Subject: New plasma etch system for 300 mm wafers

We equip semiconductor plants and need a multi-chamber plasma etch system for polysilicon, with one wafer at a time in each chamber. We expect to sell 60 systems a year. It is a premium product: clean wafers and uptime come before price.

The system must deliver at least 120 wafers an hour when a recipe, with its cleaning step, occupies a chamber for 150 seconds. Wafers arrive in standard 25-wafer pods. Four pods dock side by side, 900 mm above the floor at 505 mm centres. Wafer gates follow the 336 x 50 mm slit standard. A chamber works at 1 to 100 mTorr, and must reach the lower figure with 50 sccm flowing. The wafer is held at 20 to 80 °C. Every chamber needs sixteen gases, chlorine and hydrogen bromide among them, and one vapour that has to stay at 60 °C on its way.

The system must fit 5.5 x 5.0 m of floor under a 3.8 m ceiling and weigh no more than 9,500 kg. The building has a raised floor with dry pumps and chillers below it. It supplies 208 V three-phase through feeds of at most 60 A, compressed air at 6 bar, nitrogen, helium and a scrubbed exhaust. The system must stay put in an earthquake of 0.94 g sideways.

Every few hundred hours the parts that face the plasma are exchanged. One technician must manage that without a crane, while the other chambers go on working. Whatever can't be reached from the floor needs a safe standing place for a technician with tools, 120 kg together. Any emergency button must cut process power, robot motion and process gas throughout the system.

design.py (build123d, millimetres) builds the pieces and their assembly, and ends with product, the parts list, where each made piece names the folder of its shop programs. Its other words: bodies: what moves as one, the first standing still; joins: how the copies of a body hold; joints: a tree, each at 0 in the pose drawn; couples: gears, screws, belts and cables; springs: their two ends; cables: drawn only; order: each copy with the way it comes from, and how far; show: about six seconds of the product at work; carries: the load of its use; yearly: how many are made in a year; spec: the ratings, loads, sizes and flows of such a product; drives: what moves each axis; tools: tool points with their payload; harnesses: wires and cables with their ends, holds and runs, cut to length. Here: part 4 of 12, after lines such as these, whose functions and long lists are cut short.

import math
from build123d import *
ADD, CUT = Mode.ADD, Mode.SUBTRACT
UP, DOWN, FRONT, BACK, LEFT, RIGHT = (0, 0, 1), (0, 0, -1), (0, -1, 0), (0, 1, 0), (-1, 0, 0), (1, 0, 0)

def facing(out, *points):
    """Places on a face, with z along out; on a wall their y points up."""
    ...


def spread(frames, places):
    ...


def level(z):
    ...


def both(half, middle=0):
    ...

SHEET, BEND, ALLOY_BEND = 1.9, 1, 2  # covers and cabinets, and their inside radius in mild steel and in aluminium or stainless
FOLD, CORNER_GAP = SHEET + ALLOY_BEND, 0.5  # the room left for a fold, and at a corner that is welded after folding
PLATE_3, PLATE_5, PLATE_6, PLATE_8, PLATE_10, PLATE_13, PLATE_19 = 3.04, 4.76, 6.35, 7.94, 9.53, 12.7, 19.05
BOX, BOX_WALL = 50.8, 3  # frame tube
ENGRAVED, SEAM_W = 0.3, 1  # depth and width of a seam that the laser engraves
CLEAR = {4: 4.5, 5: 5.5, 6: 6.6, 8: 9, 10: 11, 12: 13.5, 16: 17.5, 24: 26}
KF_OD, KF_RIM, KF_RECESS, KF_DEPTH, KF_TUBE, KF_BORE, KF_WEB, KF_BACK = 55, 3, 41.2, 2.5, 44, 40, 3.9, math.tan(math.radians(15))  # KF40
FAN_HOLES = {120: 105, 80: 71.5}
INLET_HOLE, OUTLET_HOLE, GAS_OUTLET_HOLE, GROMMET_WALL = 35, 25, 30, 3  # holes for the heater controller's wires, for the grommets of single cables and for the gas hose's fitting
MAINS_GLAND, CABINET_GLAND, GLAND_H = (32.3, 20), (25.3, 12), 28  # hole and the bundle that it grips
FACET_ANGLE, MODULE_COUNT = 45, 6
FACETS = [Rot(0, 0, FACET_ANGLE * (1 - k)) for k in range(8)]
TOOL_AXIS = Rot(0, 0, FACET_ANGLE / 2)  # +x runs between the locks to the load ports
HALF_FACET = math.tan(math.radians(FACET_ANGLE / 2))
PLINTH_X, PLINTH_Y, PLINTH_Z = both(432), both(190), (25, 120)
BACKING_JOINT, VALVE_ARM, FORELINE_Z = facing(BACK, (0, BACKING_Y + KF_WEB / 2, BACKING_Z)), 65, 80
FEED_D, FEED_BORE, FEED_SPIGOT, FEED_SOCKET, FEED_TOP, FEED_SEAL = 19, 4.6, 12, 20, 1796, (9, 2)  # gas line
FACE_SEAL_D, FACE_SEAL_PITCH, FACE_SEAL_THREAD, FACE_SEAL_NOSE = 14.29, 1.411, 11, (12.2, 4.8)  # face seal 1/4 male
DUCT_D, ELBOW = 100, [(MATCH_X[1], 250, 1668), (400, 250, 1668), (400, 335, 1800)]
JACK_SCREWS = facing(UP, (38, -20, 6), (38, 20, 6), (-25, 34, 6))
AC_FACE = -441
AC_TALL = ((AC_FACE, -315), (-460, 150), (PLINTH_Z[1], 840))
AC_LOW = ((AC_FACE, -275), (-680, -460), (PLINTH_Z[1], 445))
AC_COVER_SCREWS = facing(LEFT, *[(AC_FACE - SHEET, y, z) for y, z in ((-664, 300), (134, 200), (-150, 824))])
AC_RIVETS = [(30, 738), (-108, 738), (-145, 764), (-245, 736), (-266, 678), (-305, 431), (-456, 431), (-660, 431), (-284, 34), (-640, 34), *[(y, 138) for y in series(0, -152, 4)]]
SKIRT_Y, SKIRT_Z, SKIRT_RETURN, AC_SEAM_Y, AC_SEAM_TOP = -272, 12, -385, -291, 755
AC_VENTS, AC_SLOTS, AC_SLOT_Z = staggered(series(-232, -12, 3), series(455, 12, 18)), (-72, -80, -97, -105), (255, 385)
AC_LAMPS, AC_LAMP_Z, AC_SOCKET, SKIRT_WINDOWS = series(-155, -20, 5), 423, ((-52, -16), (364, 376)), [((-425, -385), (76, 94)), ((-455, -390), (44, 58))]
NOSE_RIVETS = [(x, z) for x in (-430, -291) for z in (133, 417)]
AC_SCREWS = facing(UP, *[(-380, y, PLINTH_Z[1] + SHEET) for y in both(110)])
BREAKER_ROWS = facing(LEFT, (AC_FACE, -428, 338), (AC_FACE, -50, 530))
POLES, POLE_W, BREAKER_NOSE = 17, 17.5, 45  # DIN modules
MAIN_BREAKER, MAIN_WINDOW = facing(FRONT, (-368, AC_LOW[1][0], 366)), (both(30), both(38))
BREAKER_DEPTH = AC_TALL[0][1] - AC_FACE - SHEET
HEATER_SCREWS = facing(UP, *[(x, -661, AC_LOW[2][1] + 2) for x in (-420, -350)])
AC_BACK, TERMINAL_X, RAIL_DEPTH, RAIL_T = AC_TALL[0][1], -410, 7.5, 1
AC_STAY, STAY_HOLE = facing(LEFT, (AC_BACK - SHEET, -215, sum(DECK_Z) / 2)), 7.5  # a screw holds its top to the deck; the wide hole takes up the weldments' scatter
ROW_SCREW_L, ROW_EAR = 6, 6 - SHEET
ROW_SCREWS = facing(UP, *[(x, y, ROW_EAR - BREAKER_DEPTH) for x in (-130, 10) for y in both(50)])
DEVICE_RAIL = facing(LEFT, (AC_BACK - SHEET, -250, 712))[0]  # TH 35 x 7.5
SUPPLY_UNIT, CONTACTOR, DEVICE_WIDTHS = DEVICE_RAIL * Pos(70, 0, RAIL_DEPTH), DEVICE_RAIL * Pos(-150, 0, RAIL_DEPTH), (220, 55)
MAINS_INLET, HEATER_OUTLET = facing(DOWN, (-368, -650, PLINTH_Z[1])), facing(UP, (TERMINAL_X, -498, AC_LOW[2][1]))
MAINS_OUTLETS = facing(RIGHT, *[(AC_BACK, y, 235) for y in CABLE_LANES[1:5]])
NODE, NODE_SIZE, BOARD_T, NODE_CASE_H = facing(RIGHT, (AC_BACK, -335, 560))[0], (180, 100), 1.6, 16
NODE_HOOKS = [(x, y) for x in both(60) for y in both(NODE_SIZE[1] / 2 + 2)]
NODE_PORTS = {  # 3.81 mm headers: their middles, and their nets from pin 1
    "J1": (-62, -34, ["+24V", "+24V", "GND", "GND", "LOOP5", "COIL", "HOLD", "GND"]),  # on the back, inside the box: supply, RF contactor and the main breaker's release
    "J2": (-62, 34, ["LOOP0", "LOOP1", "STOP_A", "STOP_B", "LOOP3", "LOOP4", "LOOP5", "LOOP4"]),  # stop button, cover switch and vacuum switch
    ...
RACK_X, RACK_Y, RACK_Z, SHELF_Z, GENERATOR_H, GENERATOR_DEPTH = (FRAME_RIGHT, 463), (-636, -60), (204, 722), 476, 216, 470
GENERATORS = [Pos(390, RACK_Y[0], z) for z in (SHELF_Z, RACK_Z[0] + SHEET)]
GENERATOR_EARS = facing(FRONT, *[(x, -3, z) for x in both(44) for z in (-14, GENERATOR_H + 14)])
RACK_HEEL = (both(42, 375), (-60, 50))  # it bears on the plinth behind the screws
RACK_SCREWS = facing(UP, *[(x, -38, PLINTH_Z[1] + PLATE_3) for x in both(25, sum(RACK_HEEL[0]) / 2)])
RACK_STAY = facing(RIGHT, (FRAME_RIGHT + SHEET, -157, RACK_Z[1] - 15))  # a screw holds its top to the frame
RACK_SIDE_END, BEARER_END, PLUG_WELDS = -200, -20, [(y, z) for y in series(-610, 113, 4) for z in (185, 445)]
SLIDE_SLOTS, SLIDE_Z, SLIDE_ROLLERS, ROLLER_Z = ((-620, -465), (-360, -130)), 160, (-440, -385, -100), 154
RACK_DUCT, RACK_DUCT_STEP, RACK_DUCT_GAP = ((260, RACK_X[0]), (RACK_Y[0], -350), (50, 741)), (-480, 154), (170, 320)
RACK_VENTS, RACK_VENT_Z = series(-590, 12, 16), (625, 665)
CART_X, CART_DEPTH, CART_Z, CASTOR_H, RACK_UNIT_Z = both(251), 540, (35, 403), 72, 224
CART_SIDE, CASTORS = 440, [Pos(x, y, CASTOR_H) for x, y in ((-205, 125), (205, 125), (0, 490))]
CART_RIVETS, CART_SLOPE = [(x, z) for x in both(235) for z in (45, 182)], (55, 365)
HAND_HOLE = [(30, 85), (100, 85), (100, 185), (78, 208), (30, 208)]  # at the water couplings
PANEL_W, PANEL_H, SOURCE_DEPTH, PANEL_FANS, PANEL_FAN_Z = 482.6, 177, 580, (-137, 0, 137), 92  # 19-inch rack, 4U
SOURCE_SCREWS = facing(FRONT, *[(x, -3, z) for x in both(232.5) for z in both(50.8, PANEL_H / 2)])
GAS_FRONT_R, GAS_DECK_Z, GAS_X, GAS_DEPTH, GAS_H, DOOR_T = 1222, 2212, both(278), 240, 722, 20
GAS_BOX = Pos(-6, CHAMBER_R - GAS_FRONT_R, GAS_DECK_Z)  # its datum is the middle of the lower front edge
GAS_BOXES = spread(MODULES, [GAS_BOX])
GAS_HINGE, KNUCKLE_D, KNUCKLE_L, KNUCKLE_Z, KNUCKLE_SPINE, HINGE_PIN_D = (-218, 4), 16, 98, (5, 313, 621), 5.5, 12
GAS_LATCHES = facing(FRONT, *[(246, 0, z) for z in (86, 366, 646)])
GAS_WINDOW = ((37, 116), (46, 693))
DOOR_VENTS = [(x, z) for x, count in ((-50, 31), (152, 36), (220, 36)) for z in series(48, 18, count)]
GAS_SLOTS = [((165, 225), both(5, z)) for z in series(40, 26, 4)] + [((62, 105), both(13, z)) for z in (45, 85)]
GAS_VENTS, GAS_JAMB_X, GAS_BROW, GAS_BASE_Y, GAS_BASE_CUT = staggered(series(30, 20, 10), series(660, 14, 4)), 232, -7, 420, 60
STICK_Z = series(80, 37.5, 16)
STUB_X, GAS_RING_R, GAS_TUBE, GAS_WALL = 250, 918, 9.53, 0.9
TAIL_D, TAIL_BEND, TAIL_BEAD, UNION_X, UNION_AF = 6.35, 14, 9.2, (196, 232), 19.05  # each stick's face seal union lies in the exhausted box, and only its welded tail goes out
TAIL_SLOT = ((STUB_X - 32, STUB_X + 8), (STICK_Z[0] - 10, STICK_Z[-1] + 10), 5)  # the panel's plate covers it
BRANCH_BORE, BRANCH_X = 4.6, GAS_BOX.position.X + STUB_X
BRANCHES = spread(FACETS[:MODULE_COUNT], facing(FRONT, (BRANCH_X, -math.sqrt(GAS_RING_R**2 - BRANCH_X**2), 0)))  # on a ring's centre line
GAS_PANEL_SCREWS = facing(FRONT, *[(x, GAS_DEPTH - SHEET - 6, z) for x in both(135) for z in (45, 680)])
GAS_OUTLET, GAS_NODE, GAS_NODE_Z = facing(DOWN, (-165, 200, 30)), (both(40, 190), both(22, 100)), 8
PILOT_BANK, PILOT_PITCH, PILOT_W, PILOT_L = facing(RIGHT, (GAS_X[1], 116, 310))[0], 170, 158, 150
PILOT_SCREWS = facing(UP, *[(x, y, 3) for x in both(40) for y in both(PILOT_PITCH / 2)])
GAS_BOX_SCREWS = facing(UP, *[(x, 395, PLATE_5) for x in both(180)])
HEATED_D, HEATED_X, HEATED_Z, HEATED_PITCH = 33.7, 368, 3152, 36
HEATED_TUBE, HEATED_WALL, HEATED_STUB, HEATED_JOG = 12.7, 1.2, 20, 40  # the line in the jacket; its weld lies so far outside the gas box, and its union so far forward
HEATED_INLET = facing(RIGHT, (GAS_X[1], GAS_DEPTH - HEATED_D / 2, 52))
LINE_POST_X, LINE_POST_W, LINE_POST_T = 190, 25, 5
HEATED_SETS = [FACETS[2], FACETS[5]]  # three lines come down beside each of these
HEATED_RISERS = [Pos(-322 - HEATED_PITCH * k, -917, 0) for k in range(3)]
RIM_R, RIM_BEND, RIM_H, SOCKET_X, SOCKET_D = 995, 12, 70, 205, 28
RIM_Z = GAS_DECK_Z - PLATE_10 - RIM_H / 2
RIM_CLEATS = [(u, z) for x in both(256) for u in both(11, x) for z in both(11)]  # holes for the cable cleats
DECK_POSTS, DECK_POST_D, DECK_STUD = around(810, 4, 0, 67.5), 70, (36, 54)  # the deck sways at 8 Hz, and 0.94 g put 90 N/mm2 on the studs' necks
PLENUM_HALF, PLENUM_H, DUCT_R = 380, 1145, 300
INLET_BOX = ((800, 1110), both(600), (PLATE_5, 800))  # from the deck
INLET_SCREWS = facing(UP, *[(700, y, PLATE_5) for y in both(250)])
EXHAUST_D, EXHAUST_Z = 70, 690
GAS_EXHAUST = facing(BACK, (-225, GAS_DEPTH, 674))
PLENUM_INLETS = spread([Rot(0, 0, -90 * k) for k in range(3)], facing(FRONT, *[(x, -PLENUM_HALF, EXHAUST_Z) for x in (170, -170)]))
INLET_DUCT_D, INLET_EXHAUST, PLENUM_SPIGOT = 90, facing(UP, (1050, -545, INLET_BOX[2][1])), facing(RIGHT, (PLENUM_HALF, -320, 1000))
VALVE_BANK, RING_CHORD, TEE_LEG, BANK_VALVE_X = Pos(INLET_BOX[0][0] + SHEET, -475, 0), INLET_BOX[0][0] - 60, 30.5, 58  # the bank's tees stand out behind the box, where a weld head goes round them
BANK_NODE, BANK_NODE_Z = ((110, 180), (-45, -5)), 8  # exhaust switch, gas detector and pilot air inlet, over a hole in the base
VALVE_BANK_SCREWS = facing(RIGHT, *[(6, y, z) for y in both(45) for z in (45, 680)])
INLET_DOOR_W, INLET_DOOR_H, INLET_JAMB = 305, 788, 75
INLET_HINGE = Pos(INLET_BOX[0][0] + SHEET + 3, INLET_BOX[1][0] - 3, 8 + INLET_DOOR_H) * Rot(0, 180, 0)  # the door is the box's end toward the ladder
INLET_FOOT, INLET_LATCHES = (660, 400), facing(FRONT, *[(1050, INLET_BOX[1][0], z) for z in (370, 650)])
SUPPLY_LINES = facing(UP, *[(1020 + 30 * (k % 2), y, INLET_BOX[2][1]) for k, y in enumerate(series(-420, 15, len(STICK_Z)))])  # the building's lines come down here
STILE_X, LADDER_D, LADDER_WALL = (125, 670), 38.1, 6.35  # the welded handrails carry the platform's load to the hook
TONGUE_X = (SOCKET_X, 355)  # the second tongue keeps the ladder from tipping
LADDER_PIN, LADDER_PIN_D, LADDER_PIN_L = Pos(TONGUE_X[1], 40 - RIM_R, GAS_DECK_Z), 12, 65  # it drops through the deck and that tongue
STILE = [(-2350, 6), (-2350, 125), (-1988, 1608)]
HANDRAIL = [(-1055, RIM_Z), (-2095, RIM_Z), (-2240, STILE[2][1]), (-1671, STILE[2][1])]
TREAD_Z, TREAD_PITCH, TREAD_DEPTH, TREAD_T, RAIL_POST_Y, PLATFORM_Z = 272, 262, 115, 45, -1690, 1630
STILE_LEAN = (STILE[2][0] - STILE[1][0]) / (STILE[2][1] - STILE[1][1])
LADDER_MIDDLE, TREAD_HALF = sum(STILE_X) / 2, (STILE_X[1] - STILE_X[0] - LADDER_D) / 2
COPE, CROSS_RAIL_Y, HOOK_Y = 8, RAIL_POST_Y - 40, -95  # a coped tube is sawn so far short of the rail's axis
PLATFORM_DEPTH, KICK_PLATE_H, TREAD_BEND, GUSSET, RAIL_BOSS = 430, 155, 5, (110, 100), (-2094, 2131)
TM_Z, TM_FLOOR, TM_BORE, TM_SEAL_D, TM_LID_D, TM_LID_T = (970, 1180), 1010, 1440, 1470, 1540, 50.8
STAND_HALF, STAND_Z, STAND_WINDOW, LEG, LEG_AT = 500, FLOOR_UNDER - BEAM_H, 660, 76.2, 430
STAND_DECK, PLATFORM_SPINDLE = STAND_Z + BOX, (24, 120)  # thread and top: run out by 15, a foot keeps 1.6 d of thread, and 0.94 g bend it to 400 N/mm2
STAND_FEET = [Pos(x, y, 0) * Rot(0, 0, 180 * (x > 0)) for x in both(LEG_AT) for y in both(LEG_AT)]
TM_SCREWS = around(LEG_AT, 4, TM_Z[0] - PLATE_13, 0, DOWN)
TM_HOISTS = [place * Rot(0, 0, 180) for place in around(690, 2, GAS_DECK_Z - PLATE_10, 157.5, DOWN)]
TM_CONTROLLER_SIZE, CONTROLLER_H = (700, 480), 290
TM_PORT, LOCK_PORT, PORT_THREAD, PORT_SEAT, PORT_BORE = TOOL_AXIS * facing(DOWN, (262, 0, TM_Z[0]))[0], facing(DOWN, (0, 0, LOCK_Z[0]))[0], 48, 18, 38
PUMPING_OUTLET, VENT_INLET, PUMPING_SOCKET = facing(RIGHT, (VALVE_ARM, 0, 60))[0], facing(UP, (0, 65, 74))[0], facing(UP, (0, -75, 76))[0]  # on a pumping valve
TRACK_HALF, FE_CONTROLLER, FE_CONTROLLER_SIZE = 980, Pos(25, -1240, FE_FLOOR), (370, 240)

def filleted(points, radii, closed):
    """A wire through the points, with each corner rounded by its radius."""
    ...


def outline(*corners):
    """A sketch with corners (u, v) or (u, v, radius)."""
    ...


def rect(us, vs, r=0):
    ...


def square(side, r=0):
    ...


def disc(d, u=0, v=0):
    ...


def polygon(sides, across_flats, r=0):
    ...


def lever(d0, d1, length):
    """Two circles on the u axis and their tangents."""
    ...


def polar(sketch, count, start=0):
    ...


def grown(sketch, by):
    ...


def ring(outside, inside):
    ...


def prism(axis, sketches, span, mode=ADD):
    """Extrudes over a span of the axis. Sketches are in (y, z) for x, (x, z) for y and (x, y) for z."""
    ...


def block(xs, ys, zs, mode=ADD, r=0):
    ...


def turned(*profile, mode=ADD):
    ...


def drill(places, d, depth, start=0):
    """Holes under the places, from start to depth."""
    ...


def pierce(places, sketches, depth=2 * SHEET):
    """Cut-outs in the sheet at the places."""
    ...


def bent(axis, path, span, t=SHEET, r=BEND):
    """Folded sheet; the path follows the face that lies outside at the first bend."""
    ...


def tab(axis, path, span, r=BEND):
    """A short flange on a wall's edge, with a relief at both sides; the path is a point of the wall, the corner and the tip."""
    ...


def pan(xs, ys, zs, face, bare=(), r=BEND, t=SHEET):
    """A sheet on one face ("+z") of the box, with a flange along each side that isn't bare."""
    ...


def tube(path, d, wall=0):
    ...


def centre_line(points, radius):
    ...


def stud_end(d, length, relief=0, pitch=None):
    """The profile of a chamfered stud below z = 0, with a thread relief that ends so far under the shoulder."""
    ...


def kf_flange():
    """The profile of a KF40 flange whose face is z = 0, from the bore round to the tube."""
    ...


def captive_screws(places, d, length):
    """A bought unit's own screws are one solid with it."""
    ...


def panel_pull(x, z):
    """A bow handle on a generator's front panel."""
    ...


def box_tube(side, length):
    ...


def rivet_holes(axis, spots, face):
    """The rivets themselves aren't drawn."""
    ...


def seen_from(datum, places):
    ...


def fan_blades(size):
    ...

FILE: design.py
# ---------------------------------------------------------------- Breaker box
def make_breaker_box():
    (face, back), (front, rear), (floor, top) = AC_TALL
    with BuildPart() as case:
        pan((face, back), (front + FOLD, rear), (floor, top), "+x", ("-y",))
        bent("z", [(back, front + 20), (back, front), (face, front)], (AC_LOW[2][1] - 10, top - FOLD))
        block((back - SHEET, back), (front, front + FOLD), (floor + FOLD + 2, AC_LOW[2][1] - 12))  # it meets the nose's return
        tab("z", [(face + 10, rear), (face, rear), (face, rear - 26)], both(30, AC_COVER_SCREWS[1].position.Z))
        tab("y", [(face + 10, top), (face, top), (face, top - 26)], both(30, AC_COVER_SCREWS[2].position.Y))
        drill(AC_COVER_SCREWS[1:], 4, 6)
        drill(AC_SCREWS, CLEAR[6], SHEET)
        drill(AC_STAY, STAY_HOLE, SHEET)
        drill(spread(BREAKER_ROWS, ROW_SCREWS), 4, ROW_SCREW_L)
        drill(MAINS_OUTLETS, OUTLET_HOLE, SHEET)
        pierce([NODE], [grown(node_outline(), -4), *[rect(both(8.2, x), both(1.7, y - math.copysign(0.7, y))) for x, y in NODE_HOOKS]])
    return case.part


def make_breaker_box_nose():
    (face, back), (front, rear), (floor, top) = AC_LOW
    with BuildPart() as case:
        pan(*AC_LOW, "+x", ("+y",))
        tab("z", [(back, rear - 10), (back, rear), (AC_BACK - SHEET, rear)], (floor + FOLD + 2, top - FOLD - 2))  # it shuts the step to the tall box
        tab("z", [(face + 10, front), (face, front), (face, front + 26)], both(30, AC_COVER_SCREWS[0].position.Z))
        rivet_holes("y", NOSE_RIVETS, front)
        pierce(MAIN_BREAKER, [rect(*MAIN_WINDOW)])
        drill(MAINS_INLET, MAINS_GLAND[0], SHEET)
        drill(HEATER_OUTLET, INLET_HOLE, SHEET)
        drill(AC_COVER_SCREWS[:1] + HEATER_SCREWS, 4, 6)
    return case.part


def breaker_window():
    return rect(both(POLES * POLE_W / 2 + 0.25), both(BREAKER_NOSE / 2 + 0.25))


def make_breaker_cover():
    (front, step), rear, (floor, top), low, seam = AC_LOW[1], AC_TALL[1][1], AC_TALL[2], AC_LOW[2][1], AC_SEAM_Y
    span, skin = (AC_FACE - SHEET, AC_FACE), (AC_FACE - SHEET, AC_FACE - SHEET + ENGRAVED)
    with BuildPart() as cover:
        prism("x", outline((front, SKIRT_Z), (SKIRT_Y, SKIRT_Z, 3), (SKIRT_Y, floor), (rear, floor, 3), (rear, top, 3), (step, top, 3), (step, low), (front, low, 3)), span)
        tab("z", [(span[0], front + 10), (span[0], front), (SKIRT_RETURN, front)], (SKIRT_Z, floor - 10))
        pierce(BREAKER_ROWS, [breaker_window()])
        rivet_holes("x", AC_RIVETS, span[0])
        prism("x", outline((step + 15, low), (seam, low), (seam, AC_SEAM_TOP), (seam - SEAM_W, AC_SEAM_TOP), (seam - SEAM_W, low + SEAM_W), (step + 15, low + SEAM_W)), skin, CUT)
        prism("x", [disc(6, *vent) for vent in AC_VENTS], span, CUT)
        prism("x", [rect(both(2, y), AC_SLOT_Z) for y in AC_SLOTS] + [rect(*window) for window in SKIRT_WINDOWS], span, CUT)
        prism("x", [Pos(y, AC_LAMP_Z) * ring(12, 12 - 2 * SEAM_W) for y in AC_LAMPS] + [rect(*AC_SOCKET) - grown(rect(*AC_SOCKET), -SEAM_W)], skin, CUT)
        drill(AC_COVER_SCREWS, CLEAR[4], SHEET)
    return cover.part


def make_breaker_row():
    half = POLES * POLE_W / 2
    with BuildPart() as row:
        block(both(half), both(42), (-50, 0))
        block(both(half), both(17.5), (-BREAKER_DEPTH, -50))  # raised 35 mm rail
        prism("z", [rect(both(8, screw.position.X), both(58)) for screw in ROW_SCREWS[::2]], (-BREAKER_DEPTH, ROW_EAR - BREAKER_DEPTH))  # its feet
        captive_screws(ROW_SCREWS, 4, ROW_SCREW_L)
        block(both(half), both(BREAKER_NOSE / 2), (0, 6))
        prism("z", [rect(both(6, POLE_W * (k + 0.5) - half), (2, 18)) for k in range(POLES)], (6, 15))
        prism("y", rect(both(half), (6, 20)) - [rect(both(6, 60 * k), (9, 16)) for k in range(-2, 3)], (-BREAKER_NOSE / 2, 3 - BREAKER_NOSE / 2))  # ledge for the lock-out padlocks
    return row.part


def snap_in_case(window, depth, wall=SHEET):
    (left, right), (low, top) = window
    block(*window, (-depth, 0))
    block((left - 2, right + 2), (low - 2, top + 2), (0, 3), r=2)
    prism("x", [outline((s * top, -wall), (s * (top + 0.5), -wall), (s * top, -10)) for s in (-1, 1)], both(8))  # barbs
    prism("z", [rect(both(right - 4), both(1, y)) for y in both(top - 2.5)], (-depth, 0), CUT)


def make_main_breaker():
    with BuildPart() as breaker:
        snap_in_case(MAIN_WINDOW, 52)
        prism("z", [rect((-26, -10), both(7, 19 * (k - 1.5))) for k in range(4)], (3, 16))
    return breaker.part


def make_heater_controller():
    floor = AC_LOW[2][1]
    with BuildPart() as unit:
        block((-438, -348), (-650, -463), (floor, 700))
        prism("y", [rect((-348, -333), both(2, floor + 12 + 12 * k)) for k in range(21)], (-650, -463))  # cooling fins
        block((-432, -338), (-670, -650), (floor, floor + 2))
        captive_screws(HEATER_SCREWS, 4, 8)
    return unit.part


def make_device_rail():
    """The end stops are one solid with it."""
    stops = [x for place, width in zip(seen_from(DEVICE_RAIL, [SUPPLY_UNIT, CONTACTOR]), DEVICE_WIDTHS) for x in both(width / 2 + 4, place.position.X)]
    with BuildPart() as rail:
        bent("x", [(-17.5, RAIL_DEPTH), (-12.5, RAIL_DEPTH), (-12.5, RAIL_T), (12.5, RAIL_T), (12.5, RAIL_DEPTH), (17.5, RAIL_DEPTH)], both(190), RAIL_T, 0.8)
        prism("z", [rect(both(4, x), both(22)) for x in stops], (RAIL_T, 35))
    return rail.part


def rail_case(width, height, depth):
    """A case on the face of a 35 mm rail, with a sprung catch behind each flange."""
    block(both(width / 2), both(height / 2), (0, depth))
    prism("x", [outline(*[(side * y, z) for y, z in ((17.5, 0), (17.5, -RAIL_T), (16.7, -RAIL_T), (16.7, -3), (17.7, -6), (21, -6), (21, 0))]) for side in (-1, 1)], both(width / 2))


def make_rf_contactor():
    with BuildPart() as contactor:
        rail_case(DEVICE_WIDTHS[1], 125, 85)
        block(both(DEVICE_WIDTHS[1] / 2), both(34), (85, 111))
    return contactor.part


def make_control_supply():
    with BuildPart() as supply:
        rail_case(DEVICE_WIDTHS[0], 124, 102)
        prism("z", [rect(both(2, 10 * k), both(40)) for k in range(-9, 10)], (100, 102), CUT)  # vents
    return supply.part


def node_outline():
    return rect(both(NODE_SIZE[0] / 2), both(NODE_SIZE[1] / 2), 5)


def make_node_board():
    with BuildPart() as board:
        prism("z", node_outline(), (0, BOARD_T))
    return board.part


def node_case_blank():
    with BuildPart() as blank:
        extrude(grown(node_outline(), 3), NODE_CASE_H, UP, taper=1)
    return blank.part

def make_node_case():
    """It snaps into the breaker box's back."""
    ceiling = NODE_CASE_H - 2.2
    with BuildPart() as case:
        add(node_case_blank())
        extrude(grown(node_outline(), 0.6), ceiling, UP, taper=1, mode=CUT)
        fillet(case.edges().filter_by_position(Axis.Z, ceiling - 0.1, ceiling + 0.1), 0.8)
        extrude([Pos(x, y, ceiling) * rect(both(1.6), both(0.7)) for x in both(NODE_SIZE[0] / 2) for y in both(30)], ceiling - BOARD_T, DOWN, taper=0.6)
        prism("z", [rect(both(1.905 * len(nets) + 4, x), both(10, y), 2) for x, y, nets in list(NODE_PORTS.values())[1:]], (0, NODE_CASE_H), CUT)
        for x, y in NODE_HOOKS:
            out = math.copysign(1, y)
            prism("x", outline(*[(y + out * u, z) for u, z in ((-1, 0), (-0.8, -7), (0.4, -7), (1.7, -SHEET - 0.8), (1.7, -SHEET), (1, -SHEET), (1, 0))]), both(8, x))
            prism("y", [outline((u - 1.5, -8), (u + 1.5, -8), (u + 1, 12), (u - 1, 12)) for u in both(9, x)], both(5, y), CUT)
    return case.part


# ---------------------------------------------------------------- Generator rack and cart
def make_rack_bearer():
    left, right = RACK_X[0] + 4, RACK_X[1] + PLATE_3
    with BuildPart() as bearer:
        bent("y", [(left, RACK_Z[0]), (left, PLINTH_Z[1]), (right, PLINTH_Z[1]), (right, RACK_Z[1])], (RACK_Y[0], BEARER_END), PLATE_3, 2)  # its tall leg is the rack's side
        prism("x", rect((RACK_SIDE_END, 0), (RACK_Z[0], RACK_Z[1] + 10), 5), (RACK_X[1], right), CUT)
        prism("x", [disc(7, *weld) for weld in PLUG_WELDS], (RACK_X[1], right), CUT)
        prism("x", [rect(ys, both(2, SLIDE_Z)) for ys in SLIDE_SLOTS] + [disc(20, y, ROLLER_Z) for y in SLIDE_ROLLERS], (RACK_X[1], right), CUT)
        prism("z", rect(*RACK_HEEL, 8), (PLINTH_Z[1], PLINTH_Z[1] + PLATE_3))
        drill(RACK_SCREWS, CLEAR[8], PLATE_3)
    return bearer.part


def make_rack_frame():
    (left, right), front, (floor, top) = RACK_X, RACK_Y[0], RACK_Z
    with BuildPart() as frame:
        bent("y", [(right, top), (left, top), (left, floor), (right, floor)], RACK_Y)
        drill(RACK_STAY, STAY_HOLE, SHEET)
        tab("x", [(front + 10, top), (front, top), (front, top - 27)], (left + 8, right))
        tab("x", [(front + 10, floor + SHEET), (front, floor + SHEET), (front, 150)], (left + 8, right))
        drill(spread(GENERATORS, GENERATOR_EARS), 4, 6)
    return frame.part


def make_rack_shelf():
    with BuildPart() as shelf:
        pan((RACK_X[0] + SHEET, RACK_X[1]), RACK_Y, (SHELF_Z - 51, SHELF_Z), "+z", ("+y",))
        drill(spread(GENERATORS, GENERATOR_EARS), 4, 6)
    return shelf.part


def make_rack_duct():
    (left, right), (front, back), (low, _) = RACK_DUCT
    with BuildPart() as duct:
        pan(*RACK_DUCT, "-x", ("-z",))
        block((left, right), (RACK_DUCT_STEP[0], back), (low, RACK_DUCT_STEP[1]), CUT)  # its front reaches down over the rail's end
        block((left + 16, right), both(SHEET, front), RACK_DUCT_GAP, CUT)
        prism("x", [rect(both(3, y), RACK_VENT_Z) for y in RACK_VENTS], (left, left + SHEET), CUT)
    return duct.part


def half_rack_case():
    """A 3U half-rack generator on its side."""
    block(both(66), (0, GENERATOR_DEPTH), (0, GENERATOR_H))
    block(both(66), (-3, 0), (-25, GENERATOR_H + 25))
    captive_screws(GENERATOR_EARS, 4, 8)


def make_bias_generator():
    with BuildPart() as unit:
        half_rack_case()
        for z in (10, GENERATOR_H - 12):
            panel_pull(0, z)
        prism("y", [rect((-22, 60), (50, 98)), rect((-12, 12), (135, 185)), rect((24, 54), (150, 185)), rect((-54, -34), (158, 180)), disc(28, -44, 120)], (-7, -3))  # display and sockets
    return unit.part


def make_low_frequency_generator():
    with BuildPart() as unit:
        half_rack_case()
        prism("y", [rect(both(2, 9 * k), (40, 195)) for k in range(-6, 7)] + [rect(both(56), (8, 30))], (-3, 1), CUT)
    return unit.part


def make_cart_shell():
    left, right = CART_X
    with BuildPart() as shell:
        bent("z", [(left, CART_SIDE), (left, 0), (right, 0), (right, CART_SIDE)], CART_Z)
        block(both(223), (0, SHEET), (RACK_UNIT_Z, CART_Z[1]), CUT)
        prism("x", outline(*[(y, z, 4) for y, z in HAND_HOLE]), (right - SHEET, right), CUT)
        rivet_holes("y", CART_RIVETS, 0)
        prism("x", outline((CART_SLOPE[0], CART_Z[1]), (CART_SLOPE[1], RACK_UNIT_Z), (CART_SIDE, RACK_UNIT_Z), (CART_SIDE, CART_Z[1])), (left, left + SHEET), CUT)
        drill(spread([Pos(0, 0, RACK_UNIT_Z)], SOURCE_SCREWS), 4, 6)
    return shell.part


def make_cart_floor():
    with BuildPart() as floor:
        bent("x", [(SHEET, CASTOR_H), (CART_DEPTH, CASTOR_H), (CART_DEPTH, RACK_UNIT_Z)], both(CART_X[1] - SHEET), PLATE_5, 5)  # the generator's tail lies on its back wall
        prism("z", [Pos(x, 0) * square(16) for x in CART_X], (CASTOR_H, CASTOR_H + PLATE_5), CUT)
        drill(CASTORS, 8, 0, -PLATE_5)
    return floor.part


def make_castor():
    """Fork and wheel are one solid."""
    with BuildPart() as castor:
        turned((0, -12), (21, -12), (21, 0), (4, 0), (4, 15), (0, 15))
        for x in both(10):
            prism("x", outline((-17, -12), (17, -12), (25, -55, 6), (8, -55, 6)), both(1, x))
        prism("x", disc(50, 16, 25 - CASTOR_H), both(9))
    return castor.part


def make_source_generator():
    guard = [ring(d, d - 13) - [rect(both(2), both(70)), rect(both(70), both(1))] for d in (120, 103, 86, 69)]
    with BuildPart() as unit:
        block(both(221), (0, SOURCE_DEPTH), (0, PANEL_H))
        block(both(PANEL_W / 2), (-3, 0), (0, PANEL_H))
        prism("y", [Pos(x, PANEL_FAN_Z) * ring(122, 50) for x in PANEL_FANS], (0, 25), CUT)  # fans
        prism("y", [Pos(x, PANEL_FAN_Z) * blade for x in PANEL_FANS for blade in fan_blades(120)], (10, 12))
        pierce(facing(FRONT, *[(x, -1.5, PANEL_FAN_Z) for x in PANEL_FANS]), guard, 1.5)
        prism("y", [Pos(x + u, PANEL_FAN_Z + v) * polygon(6, 7) for x in PANEL_FANS for u in both(FAN_HOLES[120] / 2) for v in both(FAN_HOLES[120] / 2)], (-5, -3))  # fan screws
        prism("y", [rect(both(1, x), (0, PANEL_H)) for x in both(208)], (-3, -1.5), CUT)  # seams of the rack ears
        for x in both(128):
            panel_pull(x, 158)
        captive_screws(SOURCE_SCREWS, 4, 8)
    return unit.part


# ---------------------------------------------------------------- Gas boxes
def make_gas_box():
    (left, right), back = GAS_X, GAS_DEPTH
    with BuildPart() as shell:
        bent("z", [(GAS_HINGE[0] - 10, 0), (left, 0), (left, back), (right, back), (right, DOOR_T), (GAS_JAMB_X, DOOR_T)], (PLATE_5, GAS_H - FOLD))
        bent("x", [(back, GAS_H - 20), (back, GAS_H), (GAS_BROW, GAS_H)], both(right - FOLD))
        prism("z", disc(HINGE_PIN_D + 0.2, *GAS_HINGE), (GAS_H - SHEET, GAS_H), CUT)
        prism("y", rect(*TAIL_SLOT), (back - SHEET, back), CUT)
        pierce(HEATED_INLET, [Pos(-8, 0) * lever(15, 15, 8)])
        prism("y", rect(both(24, GAS_JAMB_X), both(10, HEATED_INLET[0].position.Z), 4), both(2 * SHEET, DOOR_T), CUT)  # the panel's heated stub passes here
        drill(GAS_EXHAUST, EXHAUST_D, SHEET)
        prism("x", [rect(*slot) for slot in GAS_SLOTS] + [disc(6, *vent) for vent in GAS_VENTS], (left, left + SHEET), CUT)
        drill(GAS_PANEL_SCREWS + spread([PILOT_BANK], PILOT_SCREWS), 4, 10)
    return shell.part


def make_gas_box_base():
    (left, right), back, cut = GAS_X, GAS_BASE_Y, GAS_BASE_CUT
    with BuildPart() as base:
        prism("z", outline((left, GAS_BROW, 4), (right, GAS_BROW, 4), (right, back - cut, 4), (right - cut, back, 4), (left + cut, back, 4), (left, back - cut, 4)), (0, PLATE_5))
        prism("z", disc(HINGE_PIN_D + 0.2, *GAS_HINGE), (0, PLATE_5), CUT)
        drill(GAS_BOX_SCREWS, CLEAR[8], PLATE_5)
        drill(GAS_OUTLET, GAS_OUTLET_HOLE, 0, -30)
        block(*GAS_NODE, (0, PLATE_5), CUT, 8)
    return base.part


def latch_window():
    return rect(both(9), both(21))


def make_gas_door():
    with BuildPart() as door:
        pan((GAS_HINGE[0] + KNUCKLE_D / 2, GAS_X[1]), (0, DOOR_T), (7, GAS_H - 4), "-y")
        prism("y", [rect(*GAS_WINDOW, 3), *[disc(6, *vent) for vent in DOOR_VENTS]], (0, SHEET), CUT)
        pierce(GAS_LATCHES, [latch_window()])
    return door.part


def make_gas_door_pane():
    with BuildPart() as pane:
        prism("y", rect(*[(low - 12, high + 12) for low, high in GAS_WINDOW], 3), (SHEET, SHEET + 3))
    return pane.part


def knuckle_gaps():
    return [(low + KNUCKLE_L, high) for low, high in zip(KNUCKLE_Z, KNUCKLE_Z[1:])]


def make_hinge_knuckle():
    """Three knuckles on one spine, which is welded to the door's edge."""
    with BuildPart() as leaf:
        prism("z", ring(KNUCKLE_D, KNUCKLE_D - 2 * SHEET), (KNUCKLE_Z[0], KNUCKLE_Z[-1] + KNUCKLE_L))
        prism("y", [rect((-KNUCKLE_D, KNUCKLE_SPINE), gap) for gap in knuckle_gaps()], both(KNUCKLE_D), CUT)
    return leaf.part


def make_hinge_pin():
    with BuildPart() as pin:
        prism("z", disc(HINGE_PIN_D), (0, GAS_H))
    return pin.part


def make_gas_door_latch():
    with BuildPart() as latch:
        block(both(11), both(24), (0, 4), r=2)
        prism("z", latch_window(), (-DOOR_T, 0))
        prism("x", [outline((s * 21, -SHEET), (s * 21.5, -SHEET), (s * 21, -8)) for s in (-1, 1)], both(5))  # barbs
        block(both(7), both(19.5), (-14, 4), CUT)
    return latch.part


def stick_inlet():
    """A face seal 1/4 union and its tail, whose end is fish-mouthed to the ring for a full-penetration weld."""
    y, hub = GAS_DEPTH - SHEET - 20, (-GAS_BOX.position.X, GAS_FRONT_R)
    tee = Pos(*hub) * Rot(0, 0, math.degrees(math.asin(BRANCH_X / GAS_RING_R))) * facing(RIGHT, (0, -GAS_RING_R, 0))[0]
    with BuildPart() as inlet:
        tube(centre_line([(UNION_X[0] - 8, y, 0), (STUB_X, y, 0), tee.position], TAIL_BEND), TAIL_D, GAS_WALL)
        prism("x", Pos(y, 0) * (polygon(6, UNION_AF) - disc(TAIL_D - GAS_WALL)), UNION_X)
        prism("y", Pos(STUB_X, 0) * ring(TAIL_BEAD, TAIL_D - GAS_WALL), (tee.position.Y - GAS_TUBE / 2 - GAS_WALL, tee.position.Y))  # the weld's bead
        drill([tee], GAS_TUBE, 8, -8)
    return inlet.part


def make_gas_panel():
    wall, (side, y, z), inlet = GAS_DEPTH - SHEET, HEATED_INLET[0].position, stick_inlet()
    end, jog = UNION_X[0] - 6, UNION_X[1] + HEATED_JOG / 2 + 2
    with BuildPart() as panel:
        block((-180, 264), (wall - 6, wall), (30, 695))
        prism("y", [disc(TAIL_D - GAS_WALL, STUB_X, v) for v in STICK_Z], (wall - 6, wall), CUT)
        block((-180, -155), (186, wall - 6), (30, 695))  # outlet manifold
        block(*GAS_NODE, (GAS_NODE_Z, 62))  # bus node and exhaust pressure switch
        block(both(10, 190), (40, GAS_NODE[1][0]), (30, 33))
        prism("y", disc(12, 190, 38), (SHEET + 4, 55))  # door switch
        block((GAS_NODE[0][0], end), (GAS_NODE[1][1], wall - 6), both(10, z))  # heated inlet: a face seal 1/2 union with a weld stub
        tube(centre_line([(end - 2, y - HEATED_JOG, z), (jog, y - HEATED_JOG, z), (jog, y, z), (side + HEATED_STUB, y, z)], 1.5 * HEATED_TUBE), HEATED_TUBE, HEATED_WALL)
        prism("x", Pos(y - HEATED_JOG, z) * (polygon(6, 27) - disc(HEATED_TUBE - HEATED_WALL)), UNION_X)
        prism("y", [rect((-175, end), both(14, v)) for v in STICK_Z], (wall - 26, wall - 6))  # surface mount 1.125 blocks
        prism("y", [rect((-105, 0), both(14, v)) for v in STICK_Z], (90, wall - 26))  # flow controllers
        prism("y", [disc(26, x, v) for x in (-140, 50, 170) for v in STICK_Z], (130, wall - 26))  # air valves and regulators
        prism("y", [disc(28, 88, v) for v in STICK_Z], (40, wall - 26))  # hand valves, behind the pane
        add([level(v) * inlet for v in STICK_Z])
        captive_screws(GAS_PANEL_SCREWS, 4, 10)
    return panel.part


def make_pilot_valve_bank():
    middles = [PILOT_PITCH * k for k in (-1, 0, 1)]
    with BuildPart() as bank:
        block(both(PILOT_W / 2), both(PILOT_PITCH + PILOT_L / 2), (0, 3))
        prism("z", [rect(both(PILOT_W / 2), both(PILOT_L / 2, y)) for y in middles], (3, 24))
        prism("z", [rect((-45, 15), both(5, y + 12 * (k - 5.5))) for y in middles for k in range(12)], (24, 34))  # solenoids
        prism("y", disc(8, -68, 16), both(PILOT_PITCH))  # air links
        captive_screws(PILOT_SCREWS, 4, 8)
    return bank.part


def line_post_path():
    r = (HEATED_D + LINE_POST_T) / 2
    back, top = LINE_POST_T / 2, HEATED_Z - GAS_DECK_Z + 2 * HEATED_PITCH + r + 0.5
    return centre_line([(0, back, 620), (0, back, top), (0, back - 2 * r, top), (0, back - 2 * r, top - 115)], r)


def make_line_post():
    """Post and pipe clamp are one hooked bar."""
    path = line_post_path()
    with BuildPart() as post:
        sweep(Pos(path.position_at(0)) * rect(both(LINE_POST_W / 2), both(LINE_POST_T / 2)), path)
    return post.part


def ring_corner(r, k, z):
    """The corner of an octagon on the right of the facet that lies k on from this one."""
    return Vector(r * HALF_FACET, -r, z).rotate(Axis.Z, FACET_ANGLE * k)


def heated_path(k, under=40, short=HEATED_STUB):
    """Rises from the building's weld under the deck, runs over k + 1 gas boxes, comes down beside the last and ends so far short of its side."""
    r, top, inlet = GAS_FRONT_R - GAS_DEPTH + HEATED_D / 2, HEATED_Z - GAS_DECK_Z + HEATED_PITCH * k, HEATED_INLET[0].position
    last = [Vector(x, -r, z).rotate(Axis.Z, FACET_ANGLE * k) for x, z in ((HEATED_X, top), (HEATED_X, inlet.Z), (GAS_BOX.position.X + inlet.X + short, inlet.Z))]
    x, y, _ = HEATED_RISERS[k].position
    points = [(x, y, -under), (x, y, 200), (x, -r, 350), (x, -r, top), *[ring_corner(r, i, top) for i in range(k)], *last]
    return filleted(points, [70] * (len(points) - 2) + [50] * 2, False)  # the last bend leaves a straight for the weld head


def heated_line(k):
    with BuildPart() as line:
        tube(heated_path(k), HEATED_TUBE, HEATED_WALL)
    return line.part


def make_short_heated_line():
    return heated_line(0)


def make_middle_heated_line():
    return heated_line(1)


def make_long_heated_line():
    return heated_line(2)


def heater_jacket(k):
    with BuildPart() as jacket:
        tube(heated_path(k, 20, 1), HEATED_D, (HEATED_D - HEATED_TUBE) / 2)
    return jacket.part


def make_short_heater_jacket():
    return heater_jacket(0)


def make_middle_heater_jacket():
    return heater_jacket(1)


def make_long_heater_jacket():
    return heater_jacket(2)


def gas_ring_path():
    """A rolled hoop past the six gas panels; both ends come back to one valve's tee, so it has no dead leg."""
    opening = math.radians(40)
    x, y = GAS_RING_R * math.cos(opening), GAS_RING_R * math.sin(opening)
    corner = y - (RING_CHORD - x) / math.tan(opening)
    far, near = (centre_line([(RING_CHORD, VALVE_BANK.position.Y + s * TEE_LEG), (RING_CHORD, s * corner), (x, s * y)], 40).edges() for s in (1, -1))
    return TOOL_AXIS * Wire([*far, Edge.make_three_point_arc((x, y), (-GAS_RING_R, 0), (x, -y)), *near])


def make_gas_ring():
    with BuildPart() as line:
        tube(gas_ring_path(), GAS_TUBE, GAS_WALL)
        drill(BRANCHES, BRANCH_BORE, 0, -GAS_TUBE)  # a gas panel's tail is welded on each
    return line.part


def make_inlet_valve_bank():
    """Pilot air holds the valves open and their springs shut them; the diaphragms aren't drawn."""
    tee, x, (nose, nose_l), end = RING_CHORD - VALVE_BANK.position.X, BANK_VALVE_X, FACE_SEAL_NOSE, 160
    with BuildPart() as bank:
        block((0, 6), both(60), (30, 695))
        prism("x", [rect(both(18), both(14, z)) for z in STICK_Z], (6, x + 18))
        prism("y", [disc(32, x, z) for z in STICK_Z], (-82, -18))  # air actuators
        prism("y", [rect(both(24, x), both(6, z), 5) for z in STICK_Z], (-98, -82))  # lock-out handles
        prism("y", [rect(both(8, tee), both(8, z)) for z in STICK_Z], both(8))
        prism("y", [disc(GAS_TUBE, tee, z) for z in STICK_Z], both(TEE_LEG))  # butt weld tees
        for d, span in ((GAS_TUBE, (tee + 8, 0)), (20, (x + 18, end - FACE_SEAL_THREAD)), (FACE_SEAL_D, (end - FACE_SEAL_THREAD, end)), (nose, (end, end + nose_l))):  # outlet, filter and face seal 1/4 male
            prism("x", [disc(d, 0, z) for z in STICK_Z], span)
        prism("x", [disc(FEED_BORE, 0, z) for z in STICK_Z], (tee, end + nose_l), CUT)
        prism("y", [disc(GAS_TUBE - 2 * GAS_WALL, tee, z) for z in STICK_Z], both(TEE_LEG), CUT)
        block(*BANK_NODE, (BANK_NODE_Z, 55), r=3)
        block((6, BANK_NODE[0][0]), both(10, sum(BANK_NODE[1]) / 2), (35, 55))
        block((x - 26, x - 12), both(7, sum(BANK_NODE[1]) / 2 - 2), (55, STICK_Z[-1] + 14))  # pilot air manifold
        captive_screws(VALVE_BANK_SCREWS, 4, 10)
    return bank.part


# ---------------------------------------------------------------- Overhead deck
def deck_post_profile():
    return [*stud_end(*DECK_STUD), (DECK_POST_D / 2, 0), (DECK_POST_D / 2, GAS_DECK_Z - PLATE_10 - TM_Z[1])]


def make_deck_post():
    top = deck_post_profile()[-1][1]
    with BuildPart() as post:
        turned(*deck_post_profile(), (0, top))
        drill([level(top)], 16, 36)
        drill(facing(FRONT, (0, -DECK_POST_D / 2, 90)), 12, DECK_POST_D)  # for the bar that tightens it
    return post.part


def make_gas_deck():
    flat, socket = RIM_R - RIM_BEND - PLATE_10, RIM_Z - GAS_DECK_Z
    with BuildPart() as rim:
        bent("x", [(30 - flat, 0), (-RIM_R, 0), (-RIM_R, -PLATE_10 - RIM_H)], both(flat * HALF_FACET - 15), PLATE_10, RIM_BEND)
        drill(facing(FRONT, *[(x, -RIM_R, socket) for x in both(SOCKET_X)]), SOCKET_D, PLATE_10)  # for the ladder's hook
        drill(facing(FRONT, *[(x, -RIM_R, socket + z) for x, z in RIM_CLEATS]), CLEAR[6], PLATE_10)
    with BuildPart() as deck:
        prism("z", polygon(8, 2 * flat), (-PLATE_10, 0))
        add([facet * rim.part for facet in FACETS])
        drill(spread(FACETS[:1], facing(FRONT, (TONGUE_X[1], -RIM_R, socket))), SOCKET_D, PLATE_10)
        drill(spread(FACETS[:MODULE_COUNT], [Pos(0, -DUCT_R, 0)]), DUCT_D, PLATE_10)
        drill(spread(HEATED_SETS, HEATED_RISERS), math.ceil(HEATED_D), PLATE_10)
        drill(DECK_POSTS, CLEAR[16], PLATE_10)
        drill(seen_from(level(GAS_DECK_Z), spread(TM_HOISTS, JACK_SCREWS)), 6, 20)
        drill([FACETS[0] * level(-GAS_DECK_Z) * LADDER_PIN], LADDER_PIN_D + 0.5, PLATE_10)
        drill(seen_from(level(GAS_DECK_Z), spread(GAS_BOXES, GAS_BOX_SCREWS)) + spread([TOOL_AXIS], INLET_SCREWS), 8, 16)
    return deck.part


def plenum_half(h):
    with BuildPart() as wall:
        bent("z", [(-h, h - math.copysign(SHEET, h)), (-h, -h), (h, -h)], (0, PLENUM_H), r=ALLOY_BEND)
        drill(PLENUM_INLETS, EXHAUST_D, SHEET)
        drill(PLENUM_SPIGOT, INLET_DUCT_D - 10, SHEET)
    return wall.part


def make_plenum_wall():
    return plenum_half(PLENUM_HALF)


def make_plenum_front():
    return plenum_half(-PLENUM_HALF)


def make_plenum_top():
    with BuildPart() as top:
        pan(both(PLENUM_HALF + SHEET), both(PLENUM_HALF + SHEET), (-90, FOLD), "+z", r=ALLOY_BEND)
        prism("z", disc(300), (0, FOLD), CUT)  # to the building's scrubbed exhaust
    return top.part


def make_gas_inlet_base():
    (back, front), (near, far), _ = INLET_BOX
    with BuildPart() as base:
        prism("z", outline((INLET_FOOT[0], -INLET_FOOT[1], 4), (back, -560), (back, near, 4), (front, near, 4), (front, far, 4), (back, far, 4), (back, 560), (*INLET_FOOT, 4)), (0, PLATE_5))
        drill(INLET_SCREWS, CLEAR[8], PLATE_5)
        prism("z", VALVE_BANK * rect(*BANK_NODE, 8), (0, PLATE_5), CUT)
    return base.part


def make_gas_inlet_box():
    (back, front), (near, far), (floor, top) = INLET_BOX
    jamb = near + DOOR_T
    with BuildPart() as case:
        pan((back, front), (jamb + FOLD, far), (floor, top), "+x", ("-z", "-y"))
        bent("z", [(front, jamb + 20), (front, jamb), (front - INLET_JAMB, jamb)], (floor, top - FOLD))
        block((back, front - FOLD - 2), (near, jamb + FOLD), (top - SHEET, top))  # the roof reaches over the door
        drill(INLET_EXHAUST, INLET_DUCT_D - 10, SHEET)
        drill(SUPPLY_LINES, 22, SHEET)
    return case.part


def make_gas_inlet_cover():
    with BuildPart() as cover:
        door_leaf(INLET_DOOR_W, INLET_DOOR_H)
        pierce(seen_from(INLET_HINGE, INLET_LATCHES), [latch_window()])
    return cover.part


def make_inlet_hinge():
    return hinge_leaf(INLET_DOOR_H, 1)


def make_inlet_hinge_leaf():
    return hinge_leaf(INLET_DOOR_H, -1)


def make_gas_inlet_back():
    (back, _), (_, far), (floor, top) = INLET_BOX
    with BuildPart() as wall:
        prism("x", outline((SHEET - far, floor), (far - SHEET, floor), (far - SHEET, top - SHEET, 3), (SHEET - far, top - SHEET, 3)), (back, back + SHEET))
        prism("x", rect(both(TEE_LEG + 2, VALVE_BANK.position.Y), (STICK_Z[0] - 12, STICK_Z[-1] + 12), 5), (back, back + SHEET), CUT)  # the bank's plate covers it
        drill(spread([VALVE_BANK], VALVE_BANK_SCREWS), 4, 10)
    return wall.part


# ---------------------------------------------------------------- Ladder
def saddle(z, x=0):
    """Copes a tube's end to a rail that runs along y."""
    prism("y", disc(LADDER_D, x, z), (-2400, 0), CUT)


def stile_path():
    return centre_line([(0, y, z) for y, z in (*STILE[:2], (STILE[2][0] - COPE * STILE_LEAN, STILE[2][1] - COPE))], 150)


def make_ladder_stile():
    with BuildPart() as stile:
        tube(stile_path(), LADDER_D, LADDER_WALL)
        saddle(STILE[2][1])
    return stile.part


def handrail_path():
    return centre_line([(0, y, z) for y, z in HANDRAIL], 115)


def make_handrail():
    with BuildPart() as rail:
        tube(handrail_path(), LADDER_D, LADDER_WALL)
    return rail.part


def make_rail_post():
    with BuildPart() as post:
        prism("z", Pos(0, RAIL_POST_Y) * ring(LADDER_D, LADDER_D - 2 * LADDER_WALL), (STILE[2][1] + COPE, RIM_Z - COPE))
        saddle(STILE[2][1])
        saddle(RIM_Z)
    return post.part


def make_cross_rail():
    with BuildPart() as rail:
        prism("x", Pos(CROSS_RAIL_Y, RIM_Z) * ring(LADDER_D, LADDER_D - 2 * LADDER_WALL), (STILE_X[0] + COPE, STILE_X[1] - COPE))
        for x in STILE_X:
            saddle(RIM_Z, x)
    return rail.part


def make_tread():
    with BuildPart() as tread:
        pan(both(TREAD_HALF), both(TREAD_DEPTH / 2), (-TREAD_T, 0), "+z", r=TREAD_BEND, t=PLATE_3)
    return tread.part


def make_platform():
    with BuildPart() as platform:
        pan(both(TREAD_HALF), (-PLATFORM_DEPTH, -20), (-TREAD_T, 0), "+z", ("+y",), TREAD_BEND, PLATE_5)
        bent("x", [(-30, -PLATE_5), (0, -PLATE_5), (0, KICK_PLATE_H)], both(TREAD_HALF - PLATE_5 - TREAD_BEND), PLATE_5, TREAD_BEND)
    return platform.part


def make_ladder_gusset():
    under = STILE[2][1] - LADDER_D / 2
    edge = STILE[2][0] + LADDER_D / 2 * (math.hypot(1, STILE_LEAN) - STILE_LEAN)
    with BuildPart() as gusset:
        prism("x", outline((edge, under), (edge + GUSSET[0], under), (edge - GUSSET[1] * STILE_LEAN, under - GUSSET[1])), both(PLATE_5 / 2))
    return gusset.part


def rail_boss_blank():
    with BuildPart() as blank:
        turned((0, 0), (35, 0), (35, 12, 3), (10, 12), (10, 16), (0, 16))
    return blank.part


def make_rail_boss():
    with BuildPart() as boss:
        add(rail_boss_blank())
        prism("z", ring(44, 20), (8, 12), CUT)
    return boss.part


def make_ladder_hook():
    """It is welded between the handrails' ends. Its tongues go through the deck's rim, and the pin locks it there."""
    eye = LADDER_PIN.position.Y + RIM_R
    with BuildPart() as hook:
        block(both(TREAD_HALF, LADDER_MIDDLE), (HOOK_Y, 0), both(PLATE_10 / 2), r=5)
        prism("z", [rect(both(SOCKET_D / 2 - 1.5, x), both(eye + 22), 8) for x in TONGUE_X], both(PLATE_10 / 2))
        prism("z", disc(LADDER_PIN_D + 0.5, TONGUE_X[1], eye), both(PLATE_10 / 2), CUT)
    return hook.part


def make_ladder_pin():
    """Its balls and their button aren't drawn."""
    r = LADDER_PIN_D / 2
    with BuildPart() as pin:
        turned((0, -LADDER_PIN_L), (r - 2, -LADDER_PIN_L), (r, 4 - LADDER_PIN_L), (r, 0), (11, 0), (11, 4), (8, 8), (8, 20), (15, 24), (15, 32, 3), (0, 32))
    return pin.part


def make_rail_plug():
    shank = LADDER_D / 2 - LADDER_WALL + 0.3
    with BuildPart() as plug:
        turned((0, -14), (shank - 2, -14), (shank, -10), (shank, 0), (LADDER_D / 2, 0), (LADDER_D / 2 - 2, 3), (0, 3))
    return plug.part


def make_ladder_shoe():
    with BuildPart() as shoe:
        turned((0, 0), (26, 0), (23, 50), (LADDER_D / 2 - 0.5, 50), (LADDER_D / 2 - 0.5, STILE[0][1]), (0, STILE[0][1]))
    return shoe.part


# ---------------------------------------------------------------- Transfer chamber and locks
def stand_plate(t, window_half=STAND_WINDOW / 2):
    prism("z", square(2 * STAND_HALF, 20) - rect(both(STAND_WINDOW / 2), both(window_half), 40), (0, t))


def make_stand_base():
    with BuildPart() as base:
        stand_plate(BOX, 385)
        drill(STAND_FEET, PLATFORM_SPINDLE[0], 0, -BOX)
        drill(spread([level(BOX)], controller_screws(TM_CONTROLLER_SIZE)), 6, 19)
    return base.part


def make_stand_top():
    with BuildPart() as top:
        stand_plate(PLATE_13)
        drill(seen_from(Pos(0, 0, TM_Z[0] - PLATE_13), TM_SCREWS), CLEAR[12], PLATE_13)
    return top.part


def make_stand_leg():
    with BuildPart() as leg:
        box_tube(LEG, TM_Z[0] - PLATE_13 - STAND_DECK)
    return leg.part


def controller_screws(size):
    return facing(UP, *[(x, 0, 3) for x in both(size[0] / 2 + 14)])


def controller(size):
    with BuildPart() as unit:
        block(both(size[0] / 2), both(size[1] / 2), (0, CONTROLLER_H), r=4)
        block(both(size[0] / 2 + 28), both(30), (0, 3))
        captive_screws(controller_screws(size), 6, 12)
    return unit.part


def make_transfer_controller():
    return controller(TM_CONTROLLER_SIZE)


def make_front_end_controller():
    return controller(FE_CONTROLLER_SIZE)


def pumping_port(place):
    drill([place], PORT_THREAD, PORT_SEAT + 4)
    drill([place], PORT_BORE, 41)

def make_pumping_valve():
    """The pumping poppet stands open and the vent poppet shut; neither is drawn."""
    outlet, z = PUMPING_OUTLET * Rot(180, 0, 0), PUMPING_OUTLET.position.Z
    with BuildPart() as valve:
        prism("z", disc(PORT_THREAD), (-PORT_SEAT, 0))
        prism("z", polygon(6, 60), (0, 25))
        block(both(35), both(35), (25, 95), r=6)
        prism("z", disc(58), (95, 190))  # solenoid
        prism("y", disc(28, 0, z), (35, 85))  # vent valve
        prism("y", disc(32, 0, z), (-95, -35))  # gauge
        revolve(outlet * (Plane.XZ * outline(*kf_flange(), (KF_TUBE / 2, 40), (KF_BORE / 2, 40))), Axis(outlet))
        prism("z", disc(PORT_BORE), (-PORT_SEAT, z + 22), CUT)
        prism("x", disc(PORT_BORE - 2, 0, z), (0, VALVE_ARM), CUT)
        prism("x", [Pos(0, z) * bar for bar in polar(rect(both(KF_BORE / 2 + 1), both(0.5)), 3)], (VALVE_ARM - KF_DEPTH - 1, VALVE_ARM - KF_DEPTH))  # splinter screen
    return valve.part
